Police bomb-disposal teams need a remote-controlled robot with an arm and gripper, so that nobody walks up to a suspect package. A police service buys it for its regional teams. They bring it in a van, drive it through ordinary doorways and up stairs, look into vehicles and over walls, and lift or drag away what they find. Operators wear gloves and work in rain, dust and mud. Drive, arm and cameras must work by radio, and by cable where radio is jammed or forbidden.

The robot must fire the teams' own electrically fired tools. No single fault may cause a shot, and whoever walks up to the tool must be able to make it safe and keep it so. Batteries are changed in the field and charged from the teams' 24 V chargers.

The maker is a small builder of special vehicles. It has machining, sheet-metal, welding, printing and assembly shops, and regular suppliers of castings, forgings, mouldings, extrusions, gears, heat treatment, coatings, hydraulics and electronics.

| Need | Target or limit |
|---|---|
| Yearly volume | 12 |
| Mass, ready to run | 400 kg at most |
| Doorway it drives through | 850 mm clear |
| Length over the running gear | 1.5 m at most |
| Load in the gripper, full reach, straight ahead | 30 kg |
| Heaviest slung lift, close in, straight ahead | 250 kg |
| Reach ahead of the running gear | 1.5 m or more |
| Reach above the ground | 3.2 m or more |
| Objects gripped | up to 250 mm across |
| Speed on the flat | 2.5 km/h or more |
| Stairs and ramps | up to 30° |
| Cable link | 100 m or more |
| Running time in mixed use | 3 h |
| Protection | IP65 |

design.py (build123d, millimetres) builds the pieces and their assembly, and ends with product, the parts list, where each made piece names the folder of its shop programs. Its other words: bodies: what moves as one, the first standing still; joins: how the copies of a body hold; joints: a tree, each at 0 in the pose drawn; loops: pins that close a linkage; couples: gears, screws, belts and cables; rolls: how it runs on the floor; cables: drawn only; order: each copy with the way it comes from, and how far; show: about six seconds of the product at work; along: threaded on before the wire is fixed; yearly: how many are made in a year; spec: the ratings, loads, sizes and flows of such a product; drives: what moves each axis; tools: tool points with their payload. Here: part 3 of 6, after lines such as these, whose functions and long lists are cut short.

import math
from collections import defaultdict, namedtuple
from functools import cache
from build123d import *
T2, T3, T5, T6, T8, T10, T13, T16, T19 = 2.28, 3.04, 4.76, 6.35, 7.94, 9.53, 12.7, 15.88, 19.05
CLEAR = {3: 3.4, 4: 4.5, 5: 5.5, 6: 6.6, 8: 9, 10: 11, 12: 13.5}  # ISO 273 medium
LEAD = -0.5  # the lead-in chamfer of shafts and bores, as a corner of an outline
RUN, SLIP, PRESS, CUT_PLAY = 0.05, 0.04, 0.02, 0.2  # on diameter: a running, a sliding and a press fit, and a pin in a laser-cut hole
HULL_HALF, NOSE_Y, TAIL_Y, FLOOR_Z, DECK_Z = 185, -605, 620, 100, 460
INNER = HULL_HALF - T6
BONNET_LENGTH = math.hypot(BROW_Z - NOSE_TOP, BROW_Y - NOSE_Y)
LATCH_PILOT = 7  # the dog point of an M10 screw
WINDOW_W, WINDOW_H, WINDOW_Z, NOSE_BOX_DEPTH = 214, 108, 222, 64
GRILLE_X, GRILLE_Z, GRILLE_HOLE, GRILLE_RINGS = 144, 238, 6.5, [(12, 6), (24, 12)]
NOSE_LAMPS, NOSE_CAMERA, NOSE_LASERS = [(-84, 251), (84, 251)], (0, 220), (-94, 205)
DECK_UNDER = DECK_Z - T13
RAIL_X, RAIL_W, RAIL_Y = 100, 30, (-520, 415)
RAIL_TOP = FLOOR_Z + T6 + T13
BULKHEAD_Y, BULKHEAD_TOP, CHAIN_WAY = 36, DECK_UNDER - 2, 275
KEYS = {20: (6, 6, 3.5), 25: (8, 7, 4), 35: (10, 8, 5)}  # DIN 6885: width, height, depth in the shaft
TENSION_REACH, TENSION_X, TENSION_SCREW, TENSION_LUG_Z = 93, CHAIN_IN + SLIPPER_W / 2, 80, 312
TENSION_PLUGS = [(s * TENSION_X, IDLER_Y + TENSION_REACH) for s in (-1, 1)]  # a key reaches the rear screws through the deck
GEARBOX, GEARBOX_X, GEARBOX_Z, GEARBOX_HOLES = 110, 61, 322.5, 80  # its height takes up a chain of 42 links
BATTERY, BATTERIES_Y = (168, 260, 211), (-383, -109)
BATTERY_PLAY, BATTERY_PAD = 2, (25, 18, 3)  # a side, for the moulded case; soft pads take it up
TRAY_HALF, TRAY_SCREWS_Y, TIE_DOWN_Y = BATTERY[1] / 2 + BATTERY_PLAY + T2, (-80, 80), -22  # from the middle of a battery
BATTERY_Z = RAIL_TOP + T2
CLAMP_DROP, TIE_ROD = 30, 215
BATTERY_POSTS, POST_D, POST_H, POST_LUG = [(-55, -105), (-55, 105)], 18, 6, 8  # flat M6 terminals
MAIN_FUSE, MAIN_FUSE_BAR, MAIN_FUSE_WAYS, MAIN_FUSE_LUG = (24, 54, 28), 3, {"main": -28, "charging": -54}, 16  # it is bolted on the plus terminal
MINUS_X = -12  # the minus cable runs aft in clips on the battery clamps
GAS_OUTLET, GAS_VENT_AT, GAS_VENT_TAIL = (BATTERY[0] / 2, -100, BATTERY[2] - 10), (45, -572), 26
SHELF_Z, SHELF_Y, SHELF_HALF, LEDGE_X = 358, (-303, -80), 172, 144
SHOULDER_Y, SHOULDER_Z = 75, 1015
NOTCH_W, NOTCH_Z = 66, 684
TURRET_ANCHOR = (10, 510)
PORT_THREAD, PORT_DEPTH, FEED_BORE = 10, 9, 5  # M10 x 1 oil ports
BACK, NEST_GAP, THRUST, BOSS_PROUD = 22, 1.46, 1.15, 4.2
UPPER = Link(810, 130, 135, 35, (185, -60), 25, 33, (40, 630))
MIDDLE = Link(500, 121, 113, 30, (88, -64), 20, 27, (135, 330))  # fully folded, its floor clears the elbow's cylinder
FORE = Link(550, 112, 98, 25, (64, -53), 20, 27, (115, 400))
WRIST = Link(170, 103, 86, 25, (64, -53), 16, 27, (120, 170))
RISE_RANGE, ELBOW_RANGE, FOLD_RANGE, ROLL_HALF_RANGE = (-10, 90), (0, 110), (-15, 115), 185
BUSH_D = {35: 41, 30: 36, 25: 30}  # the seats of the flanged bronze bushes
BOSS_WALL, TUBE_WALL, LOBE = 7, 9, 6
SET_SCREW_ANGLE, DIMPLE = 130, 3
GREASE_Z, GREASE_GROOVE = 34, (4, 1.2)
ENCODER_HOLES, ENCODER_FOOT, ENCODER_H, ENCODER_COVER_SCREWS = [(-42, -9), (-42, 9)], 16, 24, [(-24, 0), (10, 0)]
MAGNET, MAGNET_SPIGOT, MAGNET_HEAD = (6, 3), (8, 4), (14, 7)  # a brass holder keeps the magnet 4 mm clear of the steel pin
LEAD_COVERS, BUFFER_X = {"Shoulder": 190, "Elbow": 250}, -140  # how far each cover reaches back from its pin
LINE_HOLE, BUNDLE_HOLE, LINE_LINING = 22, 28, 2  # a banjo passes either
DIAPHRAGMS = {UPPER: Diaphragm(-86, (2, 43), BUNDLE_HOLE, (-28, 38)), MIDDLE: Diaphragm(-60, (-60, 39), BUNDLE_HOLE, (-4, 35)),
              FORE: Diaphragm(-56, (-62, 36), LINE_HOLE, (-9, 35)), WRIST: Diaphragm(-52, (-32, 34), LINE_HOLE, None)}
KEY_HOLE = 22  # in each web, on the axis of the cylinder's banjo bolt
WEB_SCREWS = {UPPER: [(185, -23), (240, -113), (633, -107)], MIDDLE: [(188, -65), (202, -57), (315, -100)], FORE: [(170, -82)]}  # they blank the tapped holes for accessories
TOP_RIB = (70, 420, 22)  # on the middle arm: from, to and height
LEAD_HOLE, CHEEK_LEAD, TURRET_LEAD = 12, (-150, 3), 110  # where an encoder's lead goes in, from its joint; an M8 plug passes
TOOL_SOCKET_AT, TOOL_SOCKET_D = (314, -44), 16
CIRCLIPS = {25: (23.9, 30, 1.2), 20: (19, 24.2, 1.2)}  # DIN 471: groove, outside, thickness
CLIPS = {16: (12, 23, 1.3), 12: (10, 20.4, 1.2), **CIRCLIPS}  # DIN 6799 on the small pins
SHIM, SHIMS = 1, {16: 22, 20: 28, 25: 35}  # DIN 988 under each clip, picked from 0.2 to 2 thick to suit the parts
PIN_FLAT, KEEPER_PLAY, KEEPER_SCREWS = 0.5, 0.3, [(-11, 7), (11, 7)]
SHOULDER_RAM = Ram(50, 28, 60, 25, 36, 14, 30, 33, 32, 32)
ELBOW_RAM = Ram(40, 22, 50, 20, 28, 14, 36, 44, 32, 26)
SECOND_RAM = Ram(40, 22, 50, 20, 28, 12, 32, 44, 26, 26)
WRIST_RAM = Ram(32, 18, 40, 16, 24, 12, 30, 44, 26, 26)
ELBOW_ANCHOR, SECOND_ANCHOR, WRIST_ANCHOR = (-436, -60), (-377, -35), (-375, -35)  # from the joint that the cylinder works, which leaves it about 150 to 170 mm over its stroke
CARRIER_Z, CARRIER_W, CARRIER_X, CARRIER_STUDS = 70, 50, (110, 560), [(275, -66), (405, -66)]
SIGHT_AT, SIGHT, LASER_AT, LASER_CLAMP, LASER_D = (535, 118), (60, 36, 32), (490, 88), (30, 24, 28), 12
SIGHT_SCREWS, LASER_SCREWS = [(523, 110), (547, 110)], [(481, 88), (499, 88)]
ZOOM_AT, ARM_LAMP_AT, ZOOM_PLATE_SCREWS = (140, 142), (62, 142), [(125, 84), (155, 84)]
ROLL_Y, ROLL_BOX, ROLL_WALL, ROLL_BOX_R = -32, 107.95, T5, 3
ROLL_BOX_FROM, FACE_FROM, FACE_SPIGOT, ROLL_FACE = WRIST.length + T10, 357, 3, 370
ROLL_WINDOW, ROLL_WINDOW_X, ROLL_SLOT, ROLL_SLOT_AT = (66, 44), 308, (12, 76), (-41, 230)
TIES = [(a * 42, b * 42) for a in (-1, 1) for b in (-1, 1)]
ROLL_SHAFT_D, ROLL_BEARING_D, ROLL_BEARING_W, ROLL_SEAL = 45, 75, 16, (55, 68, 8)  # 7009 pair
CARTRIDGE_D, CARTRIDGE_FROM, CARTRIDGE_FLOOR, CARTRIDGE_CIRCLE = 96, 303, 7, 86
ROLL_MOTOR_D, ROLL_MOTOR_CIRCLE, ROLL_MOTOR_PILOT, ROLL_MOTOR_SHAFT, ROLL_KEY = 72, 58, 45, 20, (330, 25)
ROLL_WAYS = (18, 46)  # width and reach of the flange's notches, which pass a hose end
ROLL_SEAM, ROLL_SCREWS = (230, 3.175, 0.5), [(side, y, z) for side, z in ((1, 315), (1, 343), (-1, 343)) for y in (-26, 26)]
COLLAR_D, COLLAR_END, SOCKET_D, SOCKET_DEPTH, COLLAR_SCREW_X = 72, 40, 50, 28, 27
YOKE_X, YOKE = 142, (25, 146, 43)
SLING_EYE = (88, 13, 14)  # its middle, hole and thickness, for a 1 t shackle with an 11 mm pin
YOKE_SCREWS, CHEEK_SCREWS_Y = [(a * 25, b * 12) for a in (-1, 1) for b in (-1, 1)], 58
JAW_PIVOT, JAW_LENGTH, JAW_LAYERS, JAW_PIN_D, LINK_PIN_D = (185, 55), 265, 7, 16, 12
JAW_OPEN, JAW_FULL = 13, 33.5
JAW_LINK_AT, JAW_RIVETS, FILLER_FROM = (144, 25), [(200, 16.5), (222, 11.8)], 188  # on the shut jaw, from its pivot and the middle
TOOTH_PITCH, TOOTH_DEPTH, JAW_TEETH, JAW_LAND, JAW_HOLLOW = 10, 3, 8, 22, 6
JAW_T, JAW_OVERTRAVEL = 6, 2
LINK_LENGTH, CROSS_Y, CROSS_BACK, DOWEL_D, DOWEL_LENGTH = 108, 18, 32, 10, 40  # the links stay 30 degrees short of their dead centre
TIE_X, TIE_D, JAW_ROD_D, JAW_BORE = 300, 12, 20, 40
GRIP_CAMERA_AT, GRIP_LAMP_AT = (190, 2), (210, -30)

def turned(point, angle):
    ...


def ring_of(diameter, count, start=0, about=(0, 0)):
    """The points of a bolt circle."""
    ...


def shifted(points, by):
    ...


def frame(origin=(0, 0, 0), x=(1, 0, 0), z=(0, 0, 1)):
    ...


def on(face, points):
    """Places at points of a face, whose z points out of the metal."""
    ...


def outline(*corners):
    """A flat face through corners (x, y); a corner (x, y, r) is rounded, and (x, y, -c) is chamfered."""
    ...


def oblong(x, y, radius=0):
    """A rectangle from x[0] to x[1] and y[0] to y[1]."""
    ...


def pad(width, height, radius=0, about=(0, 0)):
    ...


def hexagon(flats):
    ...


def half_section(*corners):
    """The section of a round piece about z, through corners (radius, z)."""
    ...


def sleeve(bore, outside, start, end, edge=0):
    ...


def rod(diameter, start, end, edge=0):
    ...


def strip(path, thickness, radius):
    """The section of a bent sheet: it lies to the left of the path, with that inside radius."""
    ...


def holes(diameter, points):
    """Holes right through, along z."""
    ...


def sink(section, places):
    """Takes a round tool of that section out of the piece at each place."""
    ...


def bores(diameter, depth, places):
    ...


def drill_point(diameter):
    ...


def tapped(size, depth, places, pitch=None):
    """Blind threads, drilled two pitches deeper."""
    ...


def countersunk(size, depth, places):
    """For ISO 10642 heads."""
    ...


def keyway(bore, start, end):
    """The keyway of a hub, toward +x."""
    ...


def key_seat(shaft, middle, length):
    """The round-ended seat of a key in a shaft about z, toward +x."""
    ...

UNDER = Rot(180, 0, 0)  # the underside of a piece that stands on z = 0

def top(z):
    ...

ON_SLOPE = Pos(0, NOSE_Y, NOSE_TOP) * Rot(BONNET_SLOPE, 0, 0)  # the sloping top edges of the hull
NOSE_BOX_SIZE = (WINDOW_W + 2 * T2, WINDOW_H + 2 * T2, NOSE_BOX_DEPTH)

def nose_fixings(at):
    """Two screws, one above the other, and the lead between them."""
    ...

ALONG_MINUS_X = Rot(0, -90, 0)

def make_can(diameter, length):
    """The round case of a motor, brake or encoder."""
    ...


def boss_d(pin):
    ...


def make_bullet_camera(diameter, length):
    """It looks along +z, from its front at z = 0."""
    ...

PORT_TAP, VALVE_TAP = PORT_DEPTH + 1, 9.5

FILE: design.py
# Arm links: each is a welded box that nests in the one before it

ANCHORS = {UPPER: (ELBOW_ANCHOR, ELBOW_RAM), MIDDLE: (SECOND_ANCHOR, SECOND_RAM), FORE: (WRIST_ANCHOR, WRIST_RAM)}
NEXT = {UPPER: MIDDLE, MIDDLE: FORE, FORE: WRIST}
TOP_GAP = 30  # between a pin and the top plates either side of it


def tube_d(link):
    return link.pin + 2 * TUBE_WALL


def anchor_of(link):
    """Where the cylinder that lies in this link is pinned."""
    return shifted([ANCHORS[link][0]], (link.length, 0))[0]


def diaphragms_at(link):
    """At the lugs' ends, and in the upper arm also beside the shoulder cylinder's pin."""
    end = anchor_of(link)[0] + 21 if link in NEXT else link.floor[0] + T5
    return [link.eye[0] + 36] * (link is UPPER) + [end - T5]


def key_hole_at(link):
    """The banjo bolts lie within 5 mm of its middle over the cylinder's whole stroke."""
    return anchor_of(link)[0] + ram_port(ANCHORS[link][1])[0] + 2, DIAPHRAGMS[link].hose[0]


def keeper_at(pin, about=(0, 0)):
    return about[0], about[1] + pin / 2 + PIN_FLAT + KEEPER_PLAY


def lug_span(link):
    return link.lug_gap + 2 * T6


def anchor_span(link):
    """The middle arm's pin stays inside, as its webs fold in between the upper arm's."""
    return lug_span(link) if link is MIDDLE else link.width


def link_web(link):
    with BuildPart() as part:
        with BuildSketch():
            end = [(link.length - 6, -link.depth, 8), (link.length + 12, 20 - link.depth, 8), (link.length + 12, 0)] if link in NEXT else [(link.length, -link.depth)]
            add(outline((0, 0), (12, -35, 20), (45, -link.depth, 8), *end, (link.length, BACK), (0, BACK)))
            Circle(tube_d(link) / 2 + LOBE)
            if link in NEXT:
                with Locations((link.length, 0)):
                    Circle(boss_d(NEXT[link].pin) / 2 + LOBE + 3)
        extrude(amount=T3)
        holes(tube_d(link) + CUT_PLAY, [(0, 0)])
        holes(link.eye_pin + 7, [link.eye])
        if link in NEXT:
            holes(boss_d(NEXT[link].pin) + CUT_PLAY, [(link.length, 0)])
            pin = ANCHORS[link][1].pin
            holes(pin + (7 if link is MIDDLE else 0.4), [anchor_of(link)])
            holes(LEAD_HOLE, shifted([CHEEK_LEAD], (link.length, 0)))
            holes(KEY_HOLE, [key_hole_at(link)])
            holes(4, WEB_SCREWS[link])
        if link in (UPPER, FORE):
            holes(4, shifted(KEEPER_SCREWS, keeper_at(pin, anchor_of(link))))
        if link is FORE:
            holes(TOOL_SOCKET_D + CUT_PLAY, [TOOL_SOCKET_AT])
    return part.part


def link_top(link):
    half = link.width / 2 - T3
    with BuildPart() as part:
        extrude(oblong((TOP_GAP, link.length - TOP_GAP * (link in NEXT)), (-half, half)), T3)
    return part.part


def link_floor(link, notch=None):
    half = link.width / 2 - T3
    with BuildPart() as part:
        extrude(oblong((max(link.floor[0], 50), link.floor[1]), (-half, half)), T3)
        if notch:
            extrude(notch, T3, mode=Mode.SUBTRACT)
    return part.part


def link_lug(link):
    """One of the two plates that tie the root tube to the cylinder pins."""
    (x, y), rim, roof = link.eye, link.eye_pin / 2 + 12, BACK - T3
    end, last = anchor_of(link) if link in NEXT else None, diaphragms_at(link)[-1] + T5
    with BuildPart() as part:
        with BuildSketch():
            tail = (last, end[1] - 21, 18) if end else (last, y + 8, 4)
            add(outline((0, 0), (12, -33, 10), (x - rim + 4, y - rim, rim - 2), (x + rim, y - rim, rim), tail, (last, roof), (0, roof)))
            Circle(tube_d(link) / 2 + LOBE)
        extrude(amount=T6)
        holes(tube_d(link) + CUT_PLAY, [(0, 0)])
        holes(link.eye_pin, [link.eye])
        if end:
            holes(ANCHORS[link][1].pin, [end])
        if link is UPPER:
            extrude(oblong((x + 45, end[0] - 45), (-52, -8), 22), T6, mode=Mode.SUBTRACT)
    return part.part


def link_diaphragm(link):
    """It takes the cylinders' thrust from the lugs into webs and floor."""
    (slot, bundle, hole, hose), half, lugs = DIAPHRAGMS[link], link.width / 2 - T3, lug_span(link) / 2
    with BuildPart() as part:
        extrude(oblong((-half, half), (T3 - link.depth, BACK - T3)), T5)
        extrude(oblong((-lugs, lugs), (slot, BACK + 5), 1), T5, mode=Mode.SUBTRACT)
        for diameter, (y, z) in [(hole, bundle)] + [(LINE_HOLE, hose)] * bool(hose):
            holes(diameter, [(-z, y), (z, y)])
    return part.part


def set_screw_place(link):
    return Rot(0, 0, SET_SCREW_ANGLE) * Pos(tube_d(link) / 2, 0, 0) * Rot(0, 90, 0)


def grease_place(link):
    return frame((0, tube_d(link) / 2, GREASE_Z), z=(0, 1, 0))


def grease_groove(link):
    """It ends in the middle of each bush."""
    return pad(2 * pivot_half(link) - boss_length(link.pin), GREASE_GROOVE[0], GREASE_GROOVE[0] / 2)


def root_tube(link):
    with BuildPart() as part:
        revolve(sleeve(link.pin, tube_d(link), -link.width / 2, link.width / 2, LEAD))
        bores(8, TUBE_WALL + 2, [set_screw_place(link)])
        bores(6, TUBE_WALL + 2, [grease_place(link)])
    return part.part


def cheek_doubler(pin, depth):
    """The slotted plate that doubles a web round the next link's pin."""
    with BuildPart() as part:
        with BuildSketch():
            add(outline((0, 17), (-255, 17, 6), (-255, -4, 6), (-112, -16, 15), (-84, -46, 15), (-128, 22 - depth, 5), (-128, 8 - depth, 5), (-10, 8 - depth, 8), (7, 26 - depth, 8), (7, 0)))
            Circle(boss_d(pin) / 2 + LOBE)
            for at, angle, length in (((-14, -52), 80, 32), ((-42, -46), 48, 32), ((-76, -10), 10, 34), ((-56, 23 - depth), 0, 36)):
                with Locations(at):
                    SlotOverall(length, 12, rotation=angle, mode=Mode.SUBTRACT)
        extrude(amount=T5)
        holes(boss_d(pin) + CUT_PLAY, [(0, 0)])
        holes(4, ENCODER_HOLES)
        holes(LEAD_HOLE, [CHEEK_LEAD])
    return part.part


def boss_length(pin):
    return (T6 if pin == UPPER.pin else T3) + T5 + BOSS_PROUD


def cheek_boss(pin):
    with BuildPart() as part:
        revolve(sleeve(BUSH_D[pin], boss_d(pin), 0, boss_length(pin), LEAD))
    return part.part


def pivot_half(link):
    """From the middle of a joint to the outer face of its bosses."""
    return link.width / 2 + NEST_GAP + boss_length(link.pin)


def pivot_pin(link):
    """It is locked in the root tube and turns in the cheeks; its plain end takes the magnet holder."""
    r, head, end = (link.pin - RUN) / 2, -pivot_half(link) - 0.3, pivot_half(link) - 1
    with BuildPart() as part:
        revolve(half_section((0, head - 4), (r + 8, head - 4, -2), (r + 8, head), (r, head), (r, end, -1), (0, end)))
        bores(MAGNET_SPIGOT[0], MAGNET_SPIGOT[1] + 0.5, [top(end)])
        extrude(frame((0, r - GREASE_GROOVE[1], 0), (0, 0, 1), (0, 1, 0)) * grease_groove(link), r, mode=Mode.SUBTRACT)
        floor = -TUBE_WALL - DIMPLE
        sink(half_section((0, 0), (4.25, 0), (4.25, floor), (0, floor - drill_point(8.5))), [set_screw_place(link)])
    return part.part


def clip_groove(pin, z):
    groove, _, thickness = CLIPS[pin]
    r = (pin - RUN) / 2
    return [(r, z), (groove / 2, z), (groove / 2, z + thickness + 0.1), (r, z + thickness + 0.1)]


def headed_pin(pin, grip, head=3, flat=False):
    """A clevis pin with its head under z = 0 and a clip beyond the grip."""
    r, end = (pin - RUN) / 2, grip + CLIPS[pin][2] + 3.3
    with BuildPart() as part:
        revolve(half_section((0, -head), (r + head, -head, -1), (r + head, 0), (r, 0), *clip_groove(pin, grip + 0.2), (r, end, -1), (0, end)))
        if flat:
            extrude(oblong((-pin, pin), (pin / 2 + PIN_FLAT, pin)), -head, mode=Mode.SUBTRACT)
    return part.part


def cylinder_pin(pin, span):
    """It can't turn in the lugs: all movement is in the bush of the cylinder's eye."""
    return headed_pin(pin, span + SHIM, flat=True)


def rod_pin(link):
    """It goes in through a hole in the web and lies in the lugs."""
    return cylinder_pin(link.eye_pin, lug_span(link))


@cache
def make_pin_keeper():
    with BuildPart() as part:
        extrude(oblong((-11, 11), (0, 8), 1), T3)
    return part.part


@cache
def make_wrist_pin_keeper():
    with BuildPart() as part:
        extrude(oblong((-9, 9), (0, 8), 1), T3)
    return part.part


@cache
def make_keeper_plate():
    with BuildPart() as part:
        extrude(oblong((-18, 18), (0, 14), 3), T3)
        holes(CLEAR[4], KEEPER_SCREWS)
    return part.part


@cache
def make_magnet_holder():
    spigot, (head, height), pocket = (MAGNET_SPIGOT[0] - SLIP) / 2, MAGNET_HEAD, MAGNET[0] / 2 + 0.05
    with BuildPart() as part:
        revolve(half_section((0, -MAGNET_SPIGOT[1]), (spigot, -MAGNET_SPIGOT[1], LEAD), (spigot, 0), (head / 2, 0), (head / 2, height, LEAD),
                             (pocket, height), (pocket, height - MAGNET[1]), (0, height - MAGNET[1])))
    return part.part


@cache
def make_grease_nipple():
    with BuildPart() as part:
        revolve(half_section((0, -5.5), (3, -5.5, LEAD), (3, 3), (2.2, 5), (3.25, 7), (2, 10), (0, 10)))
        extrude(hexagon(7), 3)
    return part.part


TURRET_PIN_GRIP = UPPER.lug_gap + 2 * T10
JAW_STACK = JAW_LAYERS * JAW_T
CHEEKS_OVER = YOKE[2] + 2 * T10


@cache
def make_upper_arm_web():
    return link_web(UPPER)


@cache
def make_upper_arm_top():
    return link_top(UPPER)


@cache
def make_upper_arm_floor():
    return link_floor(UPPER, oblong((0, 275), (-NOTCH_W / 2, NOTCH_W / 2), 26))


@cache
def make_upper_arm_lug():
    return link_lug(UPPER)


@cache
def make_upper_arm_diaphragm():
    return link_diaphragm(UPPER)


@cache
def make_upper_arm_tube():
    return root_tube(UPPER)


@cache
def make_middle_arm_web():
    return link_web(MIDDLE)


@cache
def make_middle_arm_top():
    return link_top(MIDDLE)


@cache
def make_middle_arm_rib():
    start, end, height = TOP_RIB
    with BuildPart() as part:
        extrude(outline((start, BACK), (end, BACK), (end - 90, BACK + height, 60), (start + 50, BACK + height, 30)), T5)
    return part.part


@cache
def make_middle_arm_floor():
    return link_floor(MIDDLE)


@cache
def make_middle_arm_lug():
    return link_lug(MIDDLE)


@cache
def make_middle_arm_diaphragm():
    return link_diaphragm(MIDDLE)


@cache
def make_middle_arm_tube():
    return root_tube(MIDDLE)


@cache
def make_forearm_web():
    return link_web(FORE)


@cache
def make_forearm_top():
    return link_top(FORE)


@cache
def make_forearm_floor():
    return link_floor(FORE, outline((320, -22, 4), (FORE.floor[1] + 1, -46), (FORE.floor[1] + 1, 46), (320, 22, 4)))


@cache
def make_forearm_lug():
    return link_lug(FORE)


@cache
def make_forearm_diaphragm():
    return link_diaphragm(FORE)


@cache
def make_forearm_tube():
    return root_tube(FORE)


@cache
def make_wrist_web():
    return link_web(WRIST)


@cache
def make_wrist_top():
    return link_top(WRIST)


@cache
def make_wrist_floor():
    return link_floor(WRIST)


@cache
def make_wrist_lug():
    return link_lug(WRIST)


@cache
def make_wrist_diaphragm():
    return link_diaphragm(WRIST)


@cache
def make_wrist_tube():
    return root_tube(WRIST)


@cache
def make_shoulder_pin():
    return pivot_pin(UPPER)


@cache
def make_shoulder_rod_pin():
    return rod_pin(UPPER)


@cache
def make_elbow_pin():
    return pivot_pin(MIDDLE)


@cache
def make_elbow_rod_pin():
    return rod_pin(MIDDLE)


@cache
def make_second_elbow_pin():
    return pivot_pin(FORE)


@cache
def make_second_elbow_rod_pin():
    return rod_pin(FORE)


@cache
def make_wrist_pin():
    return pivot_pin(WRIST)


@cache
def make_wrist_rod_pin():
    return rod_pin(WRIST)


@cache
def make_shoulder_boss():
    return cheek_boss(UPPER.pin)


@cache
def make_elbow_boss():
    return cheek_boss(MIDDLE.pin)


@cache
def make_small_boss():
    return cheek_boss(FORE.pin)


@cache
def make_elbow_doubler():
    return cheek_doubler(MIDDLE.pin, UPPER.depth - 12)


@cache
def make_small_doubler():
    return cheek_doubler(FORE.pin, FORE.depth)


@cache
def make_shoulder_anchor_pin():
    return cylinder_pin(SHOULDER_RAM.pin, TURRET_PIN_GRIP)


@cache
def make_elbow_anchor_pin():
    return cylinder_pin(ELBOW_RAM.pin, anchor_span(UPPER))


@cache
def make_second_elbow_anchor_pin():
    return cylinder_pin(SECOND_RAM.pin, anchor_span(MIDDLE))


@cache
def make_wrist_anchor_pin():
    return cylinder_pin(WRIST_RAM.pin, anchor_span(FORE))


def bush(pin):
    """Its bore closes to size when it is pressed in."""
    bore, seat, end = (pin + PRESS) / 2, BUSH_D[pin] / 2 + PRESS, boss_length(pin) - 0.5
    with BuildPart() as part:
        revolve(half_section((bore, -THRUST, LEAD), (seat + 4, -THRUST, -0.3), (seat + 4, 0), (seat, 0), (seat, end, LEAD), (bore, end, LEAD)))
    return part.part

@cache
def make_shoulder_bush():
    return bush(UPPER.pin)


@cache
def make_elbow_bush():
    return bush(MIDDLE.pin)


@cache
def make_small_bush():
    return bush(FORE.pin)


ENCODER_TAPS = on(top(ENCODER_H), ENCODER_COVER_SCREWS)


@cache
def make_joint_encoder():
    """It stands on the doubler and reaches over the end of the pin, 1 mm from the magnet."""
    with BuildPart() as part:
        extrude(top(ENCODER_FOOT) * oblong((-50, 20), (-20, 20), 14), BOSS_PROUD + 0.5 - ENCODER_FOOT)
        extrude(top(ENCODER_FOOT) * oblong((-34, 20), (-20, 20), 14), ENCODER_H - ENCODER_FOOT)
        extrude(oblong((-48, -35), (-13, 13), 4), ENCODER_FOOT)
        bores(MAGNET_HEAD[0] + 4, BOSS_PROUD + MAGNET_HEAD[1], [UNDER])
        holes(CLEAR[4], ENCODER_HOLES)
        bores(4, 7, ENCODER_TAPS)
    return part.part


def lead_cover(length):
    """It lies on an encoder and shields its lead."""
    half, edge = 24.6, BOSS_PROUD + 0.5
    with BuildPart() as part:
        extrude(Plane.YZ.offset(-length) * strip([(half, edge), (half, ENCODER_H + T2), (-half, ENCODER_H + T2), (-half, edge)], T2, T2), length + 20)
        holes(CLEAR[4], ENCODER_COVER_SCREWS)
    return part.part


@cache
def make_shoulder_cover():
    return lead_cover(LEAD_COVERS["Shoulder"])


@cache
def make_elbow_cover():
    return lead_cover(LEAD_COVERS["Elbow"])


@cache
def make_cover_buffer():
    with BuildPart() as part:
        extrude(pad(40, 30, 4), 15, taper=4)
    return part.part


# Cylinders. A barrel has its pin at the origin and points along +x; a rod has its eye at the origin.

def eye_from_joint(link, fold):
    return turned(link.eye, -fold)


def ram_lengths(anchor, link, folds):
    return sorted(math.dist(anchor, eye_from_joint(link, fold)) for fold in folds)


SHOULDER_ANCHOR = (SHOULDER_Y - TURRET_ANCHOR[0], TURRET_ANCHOR[1] - SHOULDER_Z)  # from the shoulder pin: forward and up
RAM_LENGTHS = {SHOULDER_RAM: ram_lengths(SHOULDER_ANCHOR, UPPER, [-rise for rise in RISE_RANGE]),
               ELBOW_RAM: ram_lengths(ELBOW_ANCHOR, MIDDLE, ELBOW_RANGE), SECOND_RAM: ram_lengths(SECOND_ANCHOR, FORE, FOLD_RANGE),
               WRIST_RAM: ram_lengths(WRIST_ANCHOR, WRIST, FOLD_RANGE)}
ABOUT_X = Rot(0, 90, 0)
VALVE_BLOCK, PIPE_ANGLE, SENSOR = (40, 20, 48), 30, (12, 22)


def ram_stroke(ram):
    return RAM_LENGTHS[ram][1] - RAM_LENGTHS[ram][0]


def ram_port(ram):
    """The middle of the valve block, which has a banjo for a hose on either side."""
    return ram.tang + ram.cap + 6 + VALVE_BLOCK[0] / 2, ram.outside / 2 + VALVE_BLOCK[1] / 2


def ram_ports(ram):
    """Their x is the way that the hoses leave: back along the barrel, and on the shoulder's cylinder up along it."""
    return [frame((*ram_port(ram), s * VALVE_BLOCK[2] / 2), (1 if ram is SHOULDER_RAM else -1, 0, 0), (0, 0, s)) for s in (-1, 1)]


LOAD_SENSORS = [Pos(*ram_port(SHOULDER_RAM), z) * Pos(VALVE_BLOCK[0] / 2, 2) * ABOUT_X for z in (-9, 9)]


@cache
def make_barrel(ram):
    """With its counterbalance valve block, and the pipe from there to the port at the rod's end."""
    floor = ram.tang + ram.cap
    gland = floor + ram.piston + ram_stroke(ram) + 0.2
    with BuildPart() as part:
        revolve(ABOUT_X * half_section((0, ram.tang), (ram.outside / 2, ram.tang, -2), (ram.outside / 2, gland + ram.gland, -2), (ram.rod / 2 + 0.03, gland + ram.gland),
                                       (ram.rod / 2 + 0.03, gland), (ram.bore / 2, gland), (ram.bore / 2, floor), (0, floor)), Axis.X)
        eye = ram.pin / 2 + 8
        extrude(outline((-eye, -eye, eye), (ram.tang + 1, -eye), (ram.tang + 1, eye), (-eye, eye, eye)), ram.tang_w / 2, both=True)
        extrude(oblong((floor + 6, floor + 6 + VALVE_BLOCK[0]), (ram.bore / 2 + 1, ram.outside / 2 + VALVE_BLOCK[1]), 2), VALVE_BLOCK[2] / 2, both=True)
        bores(PORT_THREAD, PORT_TAP, ram_ports(ram))
        with Locations(Rot(PIPE_ANGLE, 0, 0)):
            add(Pos(floor + 20, ram.outside / 2 + 3.3) * ABOUT_X * make_can(6, gland - floor - 12))
            add(Pos(gland + 8, ram.bore / 2) * Rot(-90, 0, 0) * make_can(12, (ram.outside - ram.bore) / 2 + 8))
        if ram is SHOULDER_RAM:
            add([at * make_can(*SENSOR) for at in LOAD_SENSORS])
        holes(ram.pin, [(0, 0)])
    return part.part


@cache
def make_piston_rod(ram):
    back = ram.tang + ram.cap + 0.1 - RAM_LENGTHS[ram][0]
    with BuildPart() as part:
        revolve(ABOUT_X * half_section((0, back), (ram.bore / 2 - 0.03, back), (ram.bore / 2 - 0.03, back + ram.piston), (ram.rod / 2, back + ram.piston),
                                       (ram.rod / 2, -ram.pin / 2 - 1), (0, -ram.pin / 2 - 1)), Axis.X)
        Cylinder(ram.pin / 2 + 8, ram.eye_w)
        holes(ram.pin, [(0, 0)])
    return part.part


# Side carrier; its pieces lie as on the forearm

CARRIER_FLOOR = -FORE.depth
SHELF_TOP = frame((0, CARRIER_FLOOR + T3, 0), z=(0, 1, 0)) * UNDER  # x and z of the link, seen from below


@cache
def make_carrier_stud():
    with BuildPart() as part:
        revolve(sleeve(8, 22.225, 0, CARRIER_Z - FORE.width / 2, LEAD))
    return part.part


@cache
def make_carrier():
    start, end = CARRIER_X
    with BuildPart() as part:
        extrude(frame((start, 0, 0), (0, 0, -1), (1, 0, 0)) * strip([(-CARRIER_Z - CARRIER_W, CARRIER_FLOOR), (-CARRIER_Z, CARRIER_FLOOR), (-CARRIER_Z, -53)], T3, 4), end - start)
        extrude(SHELF_TOP * outline((start, CARRIER_Z + 26), (start + 60, CARRIER_Z + 26), (start + 250, CARRIER_Z + CARRIER_W), (start, CARRIER_Z + CARRIER_W)), T3, mode=Mode.SUBTRACT)
        bores(CLEAR[8], T3, on(top(CARRIER_Z + T3), CARRIER_STUDS))
        bores(CLEAR[4], T3, on(SHELF_TOP * top(T3), SIGHT_SCREWS + LASER_SCREWS + ZOOM_PLATE_SCREWS))
    return part.part


@cache
def make_sight_guard():
    """It lies with z = 0 under the carrier; x and y are the link's x and z."""
    edge = SIGHT_AT[1] + SIGHT[1] / 2 + 8
    with BuildPart() as part:
        extrude(Plane.YZ.offset(SIGHT_AT[0] - 24) * strip([(SIGHT_AT[1] - 17, 0), (edge, 0), (edge, 52)], T3, 4), 52)
        holes(CLEAR[4], SIGHT_SCREWS)
    return part.part


SIGHT_TAPS = [Pos(x, y) * UNDER for x, y in shifted(SIGHT_SCREWS, (-SIGHT_AT[0], -SIGHT_AT[1]))]


@cache
def make_sight_camera():
    length, width, height = SIGHT
    with BuildPart() as part:
        extrude(Plane.YZ * oblong((-width / 2, width / 2), (0, height), 4), length / 2, both=True)
        bores(22, 3, [Pos(length / 2, 0, height / 2) * ABOUT_X])
        bores(4, 8, SIGHT_TAPS)
    return part.part


LASER_Z = 18


@cache
def make_laser_clamp():
    length, width, height = LASER_CLAMP
    with BuildPart() as part:
        extrude(pad(length, width, 3), height)
        bores(LASER_D + 0.1, length, [Pos(length / 2, 0, LASER_Z) * ABOUT_X])
        tapped(4, 8, on(UNDER, shifted(LASER_SCREWS, (-LASER_AT[0], -LASER_AT[1]))))
        bores(4, height - LASER_Z, [top(height)])
    return part.part


ZOOM_SCREWS = [(-15, 0), (15, 0)]
ARM_LAMP_SCREWS = [(-8, 0), (8, 0)]


@cache
def make_zoom_plate():
    with BuildPart() as part:
        extrude(outline((114, 76, 5), (166, 76, 5), (166, 160, 8), (44, 160, 8), (44, 124, 8), (114, 124, 10)), T5)
        holes(4, ZOOM_PLATE_SCREWS)
        holes(CLEAR[4], shifted(ZOOM_SCREWS, ZOOM_AT) + shifted(ARM_LAMP_SCREWS, ARM_LAMP_AT))
    return part.part


@cache
def make_zoom_guard():
    """A hood round the zoom camera's lens; its foot lies under the zoom plate, on z = 0."""
    (x, y), side, roof = ZOOM_AT, 37, -66
    with BuildPart() as part:
        extrude(Plane.YZ.offset(x - 23) * strip([(y - 16, roof), (y + side - 16, roof), (y + side, roof + 16), (y + side, T2 - 16), (y + side - 16, T2), (y - 12, T2)], T2, 3), 73)
        extrude(Plane.XZ * oblong((0, x + 8), (roof, -30)), -2 * y, mode=Mode.SUBTRACT)
        holes(CLEAR[4], shifted(ZOOM_SCREWS, ZOOM_AT))
    return part.part


@cache
def make_footed_camera(diameter, length, reach):
    """A round camera that looks along +x, on a foot that stands on z = 0; its front is reach ahead of the foot."""
    rise = diameter / 2 + 6
    with BuildPart() as part:
        add(Pos(reach, 0, rise) * ABOUT_X * make_bullet_camera(diameter, length))
        revolve(Pos(reach, 0, rise) * ABOUT_X * sleeve(diameter - 3, diameter + 3, -12, 5), Axis((0, 0, rise), (1, 0, 0)))
        extrude(pad(42, 16, 3), 12)
        bores(4, 10, on(UNDER, ZOOM_SCREWS))
    return part.part


@cache
def make_footed_lamp(size, reach):
    """A square lamp that shines along +x."""
    with BuildPart() as part:
        extrude(Plane.YZ.offset(reach) * oblong((-size / 2, size / 2), (4, size + 4), 4), -reach - 12)
        extrude(Plane.YZ.offset(reach) * oblong((2 - size / 2, size / 2 - 2), (6, size + 2), 2), -1, mode=Mode.SUBTRACT)
        extrude(pad(26, 12, 2), 8)
        bores(4, 8, on(UNDER, ARM_LAMP_SCREWS))
    return part.part


# Roll unit, about z

@cache
def make_wrist_flange():
    with BuildPart() as part:
        extrude(pad(ROLL_BOX, ROLL_BOX, ROLL_BOX_R), T10)
        holes(64, [(0, 0)])
        holes(8, TIES)
        for turn in (-90, 0, 90):
            extrude(Rot(0, 0, turn) * oblong((0, ROLL_WAYS[1]), (-ROLL_WAYS[0] / 2, ROLL_WAYS[0] / 2), 8), T10, mode=Mode.SUBTRACT)
    return part.part


ROLL_BOX_TAPS = [frame((side * ROLL_BOX / 2, y, z), (0, 0, 1), (side, 0, 0)) for side, y, z in ROLL_SCREWS]


@cache
def make_roll_housing():
    inside = ROLL_BOX - 2 * ROLL_WALL
    with BuildPart() as part:
        extrude(top(ROLL_BOX_FROM) * pad(ROLL_BOX, ROLL_BOX, ROLL_BOX_R), FACE_FROM + FACE_SPIGOT - ROLL_BOX_FROM)
        extrude(pad(inside, inside), ROLL_FACE, mode=Mode.SUBTRACT)
        extrude(Plane.XZ * pad(*ROLL_WINDOW[::-1], 6, (0, ROLL_WINDOW_X)), ROLL_BOX, both=True, mode=Mode.SUBTRACT)
        extrude(Plane.XZ * pad(*ROLL_SLOT, 6, ROLL_SLOT_AT), ROLL_BOX, both=True, mode=Mode.SUBTRACT)
        with Locations(top(ROLL_SEAM[0])), PolarLocations(ROLL_BOX / 2, 4):
            Box(2 * ROLL_SEAM[2], ROLL_BOX, ROLL_SEAM[1], mode=Mode.SUBTRACT)
        bores(5, ROLL_WALL, ROLL_BOX_TAPS)
    return part.part


@cache
def make_face_plate():
    height, spigot = ROLL_FACE - FACE_FROM, ROLL_BOX - 2 * ROLL_WALL - 0.4
    with BuildPart() as part:
        extrude(pad(spigot, spigot, 3), FACE_SPIGOT)
        extrude(top(FACE_SPIGOT) * pad(ROLL_BOX, ROLL_BOX, ROLL_BOX_R), height - FACE_SPIGOT)
        holes(ROLL_SEAL[1], [(0, 0)])
        holes(CLEAR[8], TIES)
        holes(CLEAR[5], ring_of(CARTRIDGE_CIRCLE, 6))
    return part.part


ROLL_BEARINGS_AT = FACE_FROM - 2 * ROLL_BEARING_W
LOCKNUT = 10


@cache
def make_roll_cartridge():
    seat, floor = ROLL_BEARING_D / 2, CARTRIDGE_FROM + CARTRIDGE_FLOOR
    with BuildPart() as part:
        revolve(half_section((ROLL_MOTOR_PILOT / 2, CARTRIDGE_FROM, LEAD), (CARTRIDGE_D / 2, CARTRIDGE_FROM, -1), (CARTRIDGE_D / 2, FACE_FROM, LEAD), (seat, FACE_FROM, LEAD),
                             (seat, ROLL_BEARINGS_AT), (seat - 3, ROLL_BEARINGS_AT), (seat - 3, floor), (ROLL_MOTOR_PILOT / 2, floor)))
        holes(CLEAR[5], ring_of(ROLL_MOTOR_CIRCLE, 4, 45))
        tapped(5, 14, on(top(FACE_FROM), ring_of(CARTRIDGE_CIRCLE, 6)))
    return part.part


COLLAR_SCREWS = [Rot(0, 0, 45 + 90 * k) * Pos(COLLAR_D / 2, 0, ROLL_FACE + COLLAR_SCREW_X) * ABOUT_X for k in range(4)]
COLLAR_PEG = 16  # how deep its set screws reach


@cache
def make_roll_shaft():
    """Its collar takes the spigot of the jaw cylinder."""
    back, front, seat = ROLL_BEARINGS_AT - LOCKNUT, ROLL_FACE + COLLAR_END, ROLL_SHAFT_D / 2
    floor, keyed = front - SOCKET_DEPTH - 1, back + 32
    with BuildPart() as part:
        revolve(half_section((ROLL_MOTOR_SHAFT / 2, back, LEAD), (seat, back, -1), (seat, ROLL_BEARINGS_AT), (seat - 1.2, ROLL_BEARINGS_AT), (seat - 1.2, ROLL_BEARINGS_AT + 3),
                             (seat, ROLL_BEARINGS_AT + 3), (seat, FACE_FROM), (ROLL_SEAL[0] / 2, FACE_FROM, -1), (ROLL_SEAL[0] / 2, ROLL_FACE + 1), (COLLAR_D / 2, ROLL_FACE + 1, -1),
                             (COLLAR_D / 2, front, -1), (SOCKET_D / 2, front, -1), (SOCKET_D / 2, floor), (13.5, floor), (13.5, keyed), (ROLL_MOTOR_SHAFT / 2, keyed)))
        keyway(ROLL_MOTOR_SHAFT, back, keyed)
        bores(8, (COLLAR_D - SOCKET_D) / 2 + 2, COLLAR_SCREWS)
    return part.part


ROLL_MOTOR_TAPS = on(top(0), ring_of(ROLL_MOTOR_CIRCLE, 4, 45))
ROLL_GEARBOX_LENGTH = 72


@cache
def make_roll_gearbox():
    with BuildPart() as part:
        revolve(half_section((0, -ROLL_GEARBOX_LENGTH), (ROLL_MOTOR_D / 2, -ROLL_GEARBOX_LENGTH), (ROLL_MOTOR_D / 2, 0, LEAD), (ROLL_MOTOR_PILOT / 2 - 0.03, 0), (ROLL_MOTOR_PILOT / 2 - 0.03, 5, LEAD), (0, 5)))
        bores(25.1, 35, [top(5)])
        bores(5, 11, ROLL_MOTOR_TAPS)
    return part.part


@cache
def make_roll_output():
    r = (ROLL_MOTOR_SHAFT - PRESS) / 2
    with BuildPart() as part:
        revolve(half_section((0, -30), (12.5, -30), (12.5, 8), (r, 8), (r, 42, LEAD), (0, 42)))
        key_seat(ROLL_MOTOR_SHAFT, ROLL_KEY[0] - CARTRIDGE_FROM, ROLL_KEY[1])
    return part.part


# Gripper

def link_pin_at(opening):
    """The pin of the jaw that opens toward +y."""
    return shifted([turned((JAW_LINK_AT[0], JAW_LINK_AT[1] - JAW_PIVOT[1]), opening)], JAW_PIVOT)[0]


def crosshead_x(opening):
    x, y = link_pin_at(opening)
    return x - math.sqrt(LINK_LENGTH**2 - (y - CROSS_Y) ** 2)


CROSS_SHUT, CROSS_X, CROSS_FULL = (crosshead_x(opening) for opening in (0, JAW_OPEN, JAW_FULL))
JAW_FLOOR, JAW_PISTON, ROD_THREAD = COLLAR_END + 6, 18, 17
JAW_BARREL_TAPS = on(top(YOKE_X), YOKE_SCREWS)
ACROSS = frame(x=(0, 1, 0), z=(1, 0, 0))  # for round pieces along the gripper's x


@cache
def make_jaw_barrel():
    """About z, with its pilot check valve and a live swivel for each hose."""
    floor, gland, spigot = JAW_FLOOR - JAW_OVERTRAVEL, JAW_FLOOR + JAW_PISTON + CROSS_FULL - CROSS_SHUT + 0.2, (SOCKET_D - SLIP) / 2
    with BuildPart() as part:
        revolve(half_section((0, COLLAR_END - SOCKET_DEPTH), (spigot, COLLAR_END - SOCKET_DEPTH, -1), (spigot, COLLAR_END), (COLLAR_D / 2, COLLAR_END, -1), (COLLAR_D / 2, YOKE_X, -1),
                             (JAW_ROD_D / 2 + 0.03, YOKE_X), (JAW_ROD_D / 2 + 0.03, gland), (JAW_BORE / 2, gland), (JAW_BORE / 2, floor), (0, floor)))
        add([Pos(s * (COLLAR_D / 2 - 3), 0, YOKE_X - 20) * Rot(0, s * 90, 0) * make_can(16, 18) for s in (-1, 1)])
        bores(8.2, COLLAR_PEG, [top(-ROLL_FACE) * place for place in COLLAR_SCREWS])
        bores(8, 18, JAW_BARREL_TAPS)
    return part.part


@cache
def make_jaw_rod():
    """About z; the shoulder under its thread is at z = 0."""
    back = JAW_FLOOR + 0.1 - (CROSS_SHUT - CROSS_BACK)
    with BuildPart() as part:
        revolve(half_section((0, back), (JAW_BORE / 2 - 0.03, back), (JAW_BORE / 2 - 0.03, back + JAW_PISTON), (JAW_ROD_D / 2, back + JAW_PISTON), (JAW_ROD_D / 2, 0), (6, 0), (6, ROD_THREAD - 3), (0, ROD_THREAD - 3)))
    return part.part


@cache
def make_yoke():
    """About z: it stands on the nose of the cylinder, with a sling eye at each end."""
    height, length, width = YOKE
    eye, eye_hole, eye_width = SLING_EYE
    with BuildPart() as part:
        extrude(pad(length, width, 3), height)
        extrude(Plane.XZ * pad(2 * eye + height, height, height / 2, (0, height / 2)), eye_width / 2, both=True)
        holes(JAW_ROD_D + 1, [(0, 0)])
        holes(CLEAR[8], YOKE_SCREWS)
        bores(14, 9, on(top(height), YOKE_SCREWS))
        bores(10, width, [frame((s * CHEEK_SCREWS_Y, width / 2, height / 2), z=(0, 1, 0)) for s in (-1, 1)])
        bores(eye_hole, width, [frame((s * eye, width / 2, height / 2), z=(0, 1, 0)) for s in (-1, 1)])
    return part.part


CHEEK_SCREWS = [(YOKE_X + YOKE[0] / 2, s * CHEEK_SCREWS_Y) for s in (-1, 1)]
GRIP_UNIT_SCREWS = shifted(ZOOM_SCREWS, GRIP_CAMERA_AT) + shifted(ARM_LAMP_SCREWS, GRIP_LAMP_AT)


def jaw_cheek(*unit_screws):
    half = [(YOKE_X, YOKE[1] / 2, 4), (JAW_PIVOT[0] + 14, YOKE[1] / 2, 18), (TIE_X + 17, 11, 16)]
    with BuildPart() as part:
        extrude(outline(*half, *[(x, -y, r) for x, y, r in half[::-1]]), T10)
        holes(JAW_PIN_D, [(JAW_PIVOT[0], s * JAW_PIVOT[1]) for s in (-1, 1)])
        holes(8 if unit_screws else CLEAR[8], [(TIE_X, 0)])
        countersunk(10, T10, on(top(T10), CHEEK_SCREWS))
        if unit_screws:
            countersunk(4, T10, [Pos(x, y) * UNDER for x, y in unit_screws])
    return part.part


@cache
def make_jaw_cheek():
    return jaw_cheek()


@cache
def make_camera_cheek():
    return jaw_cheek(*GRIP_UNIT_SCREWS)


@cache
def make_tie_sleeve():
    with BuildPart() as part:
        revolve(sleeve(8.3, TIE_D, 0, YOKE[2]))
    return part.part


@cache
def make_tie_washer():
    with BuildPart() as part:
        revolve(sleeve(CLEAR[8], 28, 0, T6))
    return part.part


@cache
def make_crosshead():
    """Its slot runs on the tie sleeve between the cheeks."""
    slot, height = (TIE_X - CROSS_FULL - 7, TIE_X - CROSS_SHUT + JAW_OVERTRAVEL + 7), 18
    half = [(-CROSS_BACK, 16, 3), (-12, CROSS_Y + 11, 10), (12, CROSS_Y + 11, 10), (28, 12, 10), (slot[1] + 6, 12, 11)]
    with BuildPart() as part:
        extrude(outline(*half, *[(x, -y, r) for x, y, r in half[::-1]]), height / 2, both=True)
        extrude(oblong(slot, (-TIE_D / 2 - 0.15, TIE_D / 2 + 0.15), TIE_D / 2 + 0.15), height, both=True, mode=Mode.SUBTRACT)
        holes(DOWEL_D, [(0, -CROSS_Y), (0, CROSS_Y)])
        tapped(12, ROD_THREAD, [Pos(-CROSS_BACK, 0, 0) * ALONG_MINUS_X])
    return part.part


@cache
def make_jaw_link():
    with BuildPart() as part:
        extrude(outline((-10.5, -8, 9), (45, -15, 60), (LINK_LENGTH + 12, -11, 11), (LINK_LENGTH + 12, 11, 11), (45, 15, 60), (-10.5, 8, 9)), T5)
        holes(DOWEL_D + CUT_PLAY, [(0, 0)])
        holes(LINK_PIN_D + CUT_PLAY, [(LINK_LENGTH, 0)])
    return part.part


JAW_KNEE, JAW_TIP = (70, 66), 4


def jaw_teeth():
    """The gripping edge from the tip back: a flat land on the middle plane, then pointed teeth in a shallow V that seats a pipe."""
    points = [(JAW_LENGTH, 0)]
    for k in range(2 * JAW_TEETH + 1):
        x, hollow = JAW_LENGTH - JAW_LAND - k * TOOTH_PITCH / 2, JAW_HOLLOW * (1 - abs(k / JAW_TEETH - 1))
        points.append((x, hollow + TOOTH_DEPTH, 1) if k % 2 else (x, hollow))
    return points


@cache
def make_jaw_plate():
    """As it lies when shut: the pivot is on the y axis."""
    pivot = JAW_PIVOT[1]
    with BuildPart() as part:
        extrude(outline(*jaw_teeth(), (140, 9, 10), (104, 33, 20), (-15.5, pivot - 16, 15), (-15.5, pivot + 15, 15), (*JAW_KNEE, 30), (JAW_LENGTH, JAW_TIP, 1.5)), JAW_T)
        holes(JAW_PIN_D + CUT_PLAY, [(0, pivot)])
        holes(LINK_PIN_D + CUT_PLAY, [JAW_LINK_AT])
        holes(17, [(172, 18)])
        holes(13, [(82, 48)])
        extrude(pad(38, 13, 6.5, (42, 52)), JAW_T, mode=Mode.SUBTRACT)
        holes(4, JAW_RIVETS)
    return part.part


@cache
def make_jaw_filler():
    """Lies between the plates at the tip."""
    edge = [point for point in jaw_teeth() if point[0] > FILLER_FROM + 4]
    back = JAW_TIP + (JAW_KNEE[1] - JAW_TIP) * (JAW_LENGTH - FILLER_FROM) / (JAW_LENGTH - JAW_KNEE[0])
    with BuildPart() as part:
        extrude(outline(*edge, (FILLER_FROM, edge[-1][1] + TOOTH_DEPTH, 1), (FILLER_FROM, back, 1), (JAW_LENGTH, JAW_TIP, 1.5)), JAW_T)
        holes(4, JAW_RIVETS)
    return part.part


@cache
def make_jaw_spacer():
    with BuildPart() as part:
        revolve(sleeve(JAW_PIN_D + 0.3, 29, 0, JAW_T))
    return part.part


@cache
def make_jaw_pivot_pin():
    return headed_pin(JAW_PIN_D, CHEEKS_OVER + SHIM, 4.5)


@cache
def make_jaw_link_pin():
    return headed_pin(LINK_PIN_D, JAW_STACK, 4.5)


# Standard parts

def shank(size, length):
    return [(0, -length), (size / 2, -length, -min(0.12 * size, 0.6))]


CAP_HEAD = {4: 7, 5: 8.5, 6: 10, 8: 13, 10: 16}
BUTTON_HEAD = {3: 5.7, 4: 7.6, 5: 9.5, 6: 10.5, 8: 14, 10: 17.5}
NUT_FLATS = {6: 10, 8: 13, 10: 16, 12: 18}


@cache
def make_cap_screw(size, length):
    with BuildPart() as part:
        revolve(half_section(*shank(size, length), (size / 2, 0), (CAP_HEAD[size] / 2, 0), (CAP_HEAD[size] / 2, size, -0.1 * size), (0, size)))
        extrude(top(size) * hexagon(0.8 * size), -0.55 * size, mode=Mode.SUBTRACT)
    return part.part


@cache
def make_button_screw(size, length):
    r, height = BUTTON_HEAD[size] / 2, 0.55 * size
    with BuildPart() as part:
        revolve(half_section(*shank(size, length), (size / 2, 0), (r, 0), (r, 0.15 * height), (0.6 * r, height, 0.6 * height), (0, height)))
        extrude(top(height) * hexagon(0.6 * size), -0.6 * height, mode=Mode.SUBTRACT)
    return part.part


@cache
def make_countersunk_screw(size, length):
    with BuildPart() as part:
        revolve(half_section(*shank(size, length), (size / 2, -0.62 * size), (1.12 * size, 0), (0, 0)))
        extrude(hexagon(0.6 * size), -0.44 * size, mode=Mode.SUBTRACT)
    return part.part


@cache
def make_hex_bolt(size, length):
    with BuildPart() as part:
        revolve(half_section(*shank(size, length), (size / 2, 0), (0, 0)))
        extrude(hexagon(NUT_FLATS[size]), 0.625 * size)
    return part.part


@cache
def make_set_screw(size, length):
    with BuildPart() as part:
        revolve(half_section(*shank(size, length), (size / 2, 0), (0, 0)))
        extrude(hexagon(size / 2), -0.39 * min(length, 12), mode=Mode.SUBTRACT)
    return part.part


@cache
def make_thumb_screw():
    """The taper of its point finds the bonnet's lug up to 2 mm high."""
    r = LATCH_PILOT / 2
    with BuildPart() as part:
        revolve(half_section((0, -22), (r - 2, -22), (r, -16), (r, -10), (5, -10, LEAD), (5, 0), (8, 0), (8, 4), (15, 4, LEAD), (15, 10, -1), (0, 10)))
    return part.part


@cache
def make_nut(size, flats, height, collar=0):
    with BuildPart() as part:
        extrude(hexagon(flats), height)
        if collar:
            revolve(rod(flats - 1, height, height + collar, -min(1, collar / 3)))
        holes(size, [(0, 0)])
    return part.part


@cache
def make_ring(bore, outside, length):
    """A bearing ring, seal, locknut or standoff that stands on z = 0."""
    with BuildPart() as part:
        revolve(sleeve(bore, outside, 0, length))
    return part.part


@cache
def make_pin(diameter, length):
    """A dowel, spring pin or magnet that stands on z = 0."""
    with BuildPart() as part:
        revolve(rod(diameter, 0, length, -0.3))
    return part.part


@cache
def make_threaded_rod(size, length):
    with BuildPart() as part:
        revolve(half_section(*shank(size, length), (size / 2, 0), (0, 0)))
    return part.part


@cache
def make_key(shaft, length):
    """It lies in its seat, on a shaft about z."""
    width, height, depth = KEYS[shaft]
    with BuildPart() as part:
        extrude(Plane.YZ.offset(shaft / 2 - depth) * pad(width, length, width / 2), height)
    return part.part


@cache
def make_circlip(pin):
    groove, outside, thickness = CIRCLIPS[pin]
    with BuildPart() as part:
        revolve(sleeve(groove, outside, 0, thickness))
        extrude(oblong((-5, 5), (groove / 2 + 0.5, groove / 2 + 4.4), 1.5), thickness)
        extrude(oblong((-0.8, 0.8), (0, outside)), thickness, mode=Mode.SUBTRACT)
        holes(2, [(s * 2.8, groove / 2 + 2.3) for s in (-1, 1)])
    return part.part


@cache
def make_grommet(hole, bore, grip):
    """It sits in a wall from z = -grip to 0, with a bead behind it."""
    with BuildPart() as part:
        revolve(half_section((bore / 2, -grip - 1.5), (hole / 2 - 0.3, -grip - 1.5), (hole / 2 + 0.4, -grip), (hole / 2, -grip),
                             (hole / 2, 0), (hole / 2 + 2, 0), (hole / 2 + 2, 1.5, 1), (bore / 2, 1.5)))
    return part.part


@cache
def make_line_clamp(hole):
    """A split grommet with a neck, which a strap draws tight on the lines."""
    with BuildPart() as part:
        add(make_grommet(hole, hole - 2 * LINE_LINING, T5))
        revolve(sleeve(hole - 2 * LINE_LINING, hole, 0, 9))
        revolve(sleeve(hole, hole + 2, 3, 7.5))
    return part.part


@cache
def make_web_plug():
    """Its head lies on z = 0."""
    r = KEY_HOLE / 2
    with BuildPart() as part:
        revolve(half_section((0, 0), (r - 1.2, 0), (r - 1.2, -T3 - 1.5), (r - 0.3, -T3 - 1.5), (r + 0.4, -T3), (r, -T3), (r, 0), (r + 1.5, 0), (r + 1.5, 1, 0.8), (0, 1)))
    return part.part


@cache
def make_clip(pin):
    """It opens toward +y."""
    groove, outside, thickness = CLIPS[pin]
    with BuildPart() as part:
        revolve(sleeve(groove, outside, 0, thickness))
        extrude(outline((-0.42 * groove, 0), (0.42 * groove, 0), (0.46 * groove, outside), (-0.46 * groove, outside)), thickness, mode=Mode.SUBTRACT)
    return part.part


# Where the copies stand, what holds them, and the order in which they go together

AT, BODIES, JOINS, JOINTS, LOOPS, COUPLES, DRIVES = defaultdict(list), defaultdict(list, hull=[]), [], [], [], [], []
UP, DOWN, HERE = (0, 0, 1), (0, 0, -1), Location()
SIDES = {"left": 1, "right": -1}


def place(name, body, *where):
    """Notes copies of a piece on a body, and gives their names."""
    names = [f"{name}-{len(AT[name]) + k + 1}" for k in range(len(where))]
    AT[name] += where
    BODIES[body] += names
    return names


def spot(at, x=0, y=0, z=0):
    return [round(v, 3) for v in (at * Pos(x, y, z)).position]


def way(at, x=0, y=0, z=0):
    return [round(v, 6) for v in (at * Pos(x, y, z)).position - at.position]


def put(copies, direction=UP, travel=500):
    return [{"put": copies, "from": direction, "travel": travel}]


def put_each(copies, direction=UP, travel=500):
    return [step for copy in copies for step in put([copy], direction, travel)]


def put_along(copies, *moves):
    return [{"put": copies, "path": moves}]


def fit(name, body, where, travel=300):
    """Places copies that go in along their own z, as screws do."""
    steps = defaultdict(list)
    for copy, at in zip(place(name, body, *where), where):
        steps[tuple(way(at, z=1))].append(copy)
    return [step for direction, copies in steps.items() for step in put(copies, direction, travel)]


def group(name, steps, *moves):
    """Built aside, then brought in."""
    return [{"group": name, "steps": steps}, *put_along(["@" + name], *moves)]


def join(kind, these, those):
    JOINS.extend([a, b, kind] for a in these for b in those)


def hinge(name, on_body, moves, at, **more):
    JOINTS.append({"name": name, "type": "hinge", "on": on_body, "moves": moves, "at": spot(at), "axis": way(at, z=1), **more})


def across(x, y, z, side=1):
    """A frame whose z runs across the robot, to that side."""
    return frame((side * x, y, z), (0, 1, 0), (side, 0, 0))


def upright(y, z=0):
    """A frame whose z points forward and whose y points up."""
    return frame((0, y, z), z=(0, -1, 0))


def spacers(gasket, body, where):
    """Rings that stick in a gasket's holes; the screws clamp through them."""
    steps = fit("Gasket spacer", body, where)
    join("press", gasket, [copy for step in steps for copy in step["put"]])
    return steps


def with_ends(name, body, at, width):
    """A channel and the two plates that are welded on to shut its ends."""
    middle, ends = place(name, body, at), place(name + " end", body, at * across(width / 2 - T2, 0, 0), at * across(-width / 2, 0, 0))
    join("weld", middle, ends)
    return middle + ends


def hull_weldment():
    """MIG welded in a jig, with every seam of the skin welded tight, the bonnet rail's from below; then tapped and painted."""
    belly = place("Hull belly", "hull", HERE)
    rails = place("Floor rail", "hull", *[Pos(s * RAIL_X, 0, FLOOR_Z + T6) for s in (-1, 1)])
    plate = place("Motor plate", "hull", upright(TAIL_Y - T6, GEARBOX_Z))
    box = with_ends("Nose box", "hull", NOSE_BOX, NOSE_BOX_SIZE[0])
    bulkhead = place("Bulkhead", "hull", upright(BULKHEAD_Y + T6))
    sides = place("Hull side", "hull", across(INNER, 0, 0), across(-HULL_HALF, 0, 0))
    ledges = place("Shelf ledge", "hull", top(SHELF_Z - T10), top(SHELF_Z) * Rot(0, 180, 0))
    deck_frame = place("Deck frame", "hull", top(DECK_UNDER - T13))
    rail = place("Bonnet rail", "hull", ON_SLOPE * Pos(0, BONNET_LENGTH, -T13))
    lugs = place("Tension lug", "hull", *[Pos(x, end * y, TENSION_LUG_Z) * Rot(0, 0, 180 * (x < 0)) for end in (-1, 1) for x, y in TENSION_PLUGS[::-1]])
    join("weld", belly, rails + plate + box + bulkhead + sides + deck_frame)
    join("weld", sides, plate + bulkhead + deck_frame + rail)
    join("weld", deck_frame, rail)
    JOINS.extend([side, piece, "weld"] for side, piece in zip(sides * 3, ledges + lugs))
    return (put(belly) + put(rails) + put(plate) + put_each(box) + put(bulkhead) + put(sides[:1], (1, 0, 0)) + put(sides[1:], (-1, 0, 0))
            + put(lugs) + put(ledges) + put(deck_frame) + put(rail))


NOSE_BOX = upright(NOSE_Y + T6 + NOSE_BOX_DEPTH, WINDOW_Z)


def nose_equipment():
    vent = Pos(*GAS_VENT_AT, WINDOW_Z + WINDOW_H / 2)
    steps = put_along(place("Battery vent", "hull", vent * UNDER), (0, 0, -35), (0, -200, 0)) + fit("Thin nut M12", "hull", [vent * top(T2)])
    for name, points in (("Lamp", NOSE_LAMPS), ("Nose camera", [NOSE_CAMERA]), ("Nose laser", [NOSE_LASERS])):
        points = shifted(points, (0, -WINDOW_Z))
        steps += fit(name, "hull", on(NOSE_BOX * top(T2), points))
        screws = place("Button screw M4x8", "hull", *[NOSE_BOX * Pos(*hole) * UNDER for at in points for hole in nose_fixings(at)])
        steps += put_along(screws, (0, 30, 0), (0, 0, 400))
    speakers = place("Loudspeaker", "hull", *[frame((s * GRILLE_X, NOSE_Y + T6, GRILLE_Z), z=(0, 1, 0)) for s in (-1, 1)])
    join("glue", speakers, ["Hull belly-1"])
    return steps + put(speakers)


def padded(name, at, pads):
    """A tray or clamp with the pads that are stuck in it."""
    piece, copies = place(name, "hull", at), place("Battery pad", "hull", *[at * where for where in pads])
    join("glue", piece, copies)
    return put(piece) + [step for copy, where in zip(copies, pads) for step in put([copy], way(where, x=1))]


def battery_trays():
    steps, pads = [], [frame((0, s * (TRAY_HALF - T2), 19), z=(0, -s, 0)) for s in (-1, 1)]
    for end, y in zip(("rear", "front"), BATTERIES_Y[::-1]):
        steps += group(end + " tray", padded("Battery tray", Pos(0, y, RAIL_TOP), pads), *[(0, -200, 0)] * (end == "rear"), (0, 0, 500))
        steps += fit("Button screw M8x12", "hull", on(Pos(0, y, BATTERY_Z), [(s * RAIL_X, at) for s in (-1, 1) for at in TRAY_SCREWS_Y]), 500)
    return steps


LID_Z = BATTERY_Z + BATTERY[2]
MINUS_POST, *LINK_POSTS, PLUS_POST = [Pos(x, at + y, LID_Z) for at in BATTERIES_Y for x, y in BATTERY_POSTS]
MINUS_WAY = 50  # the angle at which the minus cable leaves its terminal


def battery_clamp(end, y):
    at, pads = Pos(0, y + TIE_DOWN_Y, LID_Z), [across(-BATTERY[0] / 2 - BATTERY_PLAY, 0, -14, s) for s in (-1, 1)]
    steps, cable_clip = padded("Battery clamp", at, pads), place("Cable clip", "hull", at * Pos(MINUS_X, 0, T3) * Rot(0, 0, 90))
    join("glue", steps[0]["put"], cable_clip)
    return group(end + " clamp", steps + put(cable_clip), (0, 0, 500))

def batteries():
    front, rear = place("Battery", "hull", *[Pos(0, y, BATTERY_Z) for y in BATTERIES_Y])
    ties, posts, bar = [(s * RAIL_X, y + TIE_DOWN_Y) for s in (-1, 1) for y in BATTERIES_Y], [MINUS_POST, *LINK_POSTS], PLUS_POST * top(POST_H + MAIN_FUSE_BAR)
    boots, fuse_boot = place("Terminal boot", "hull", *[post * Rot(0, 0, turn) for post, turn in zip(posts, (MINUS_WAY, 90, -90))]), place("Fuse boot", "hull", bar)
    fuse, bolt = place("Main fuse", "hull", PLUS_POST), place("Hex bolt M6x16", "hull", bar)
    join("press", [front], boots[:2])
    join("press", [rear], boots[2:])
    join("press", bolt, fuse_boot)
    return (put_along([rear], (0, 0, 29), (0, -160, 0), (0, 0, 500)) + put([front]) + fit("Battery rod", "hull", on(top(RAIL_TOP - 10 + TIE_ROD), ties), 500)
            + battery_clamp("front", BATTERIES_Y[0]) + battery_clamp("rear", BATTERIES_Y[1])
            + fit("Lock nut M8", "hull", [at * Rot(0, 0, 30) for at in on(top(LID_Z - CLAMP_DROP + T3), ties)])
            + [step for piece in (fuse, bolt, fuse_boot) for step in put_along(piece, (0, 0, 37), (0, -160, 0), (0, 0, 300))]
            + fit("Hex bolt M6x12", "hull", [post * top(POST_H) for post in posts]) + put(boots))
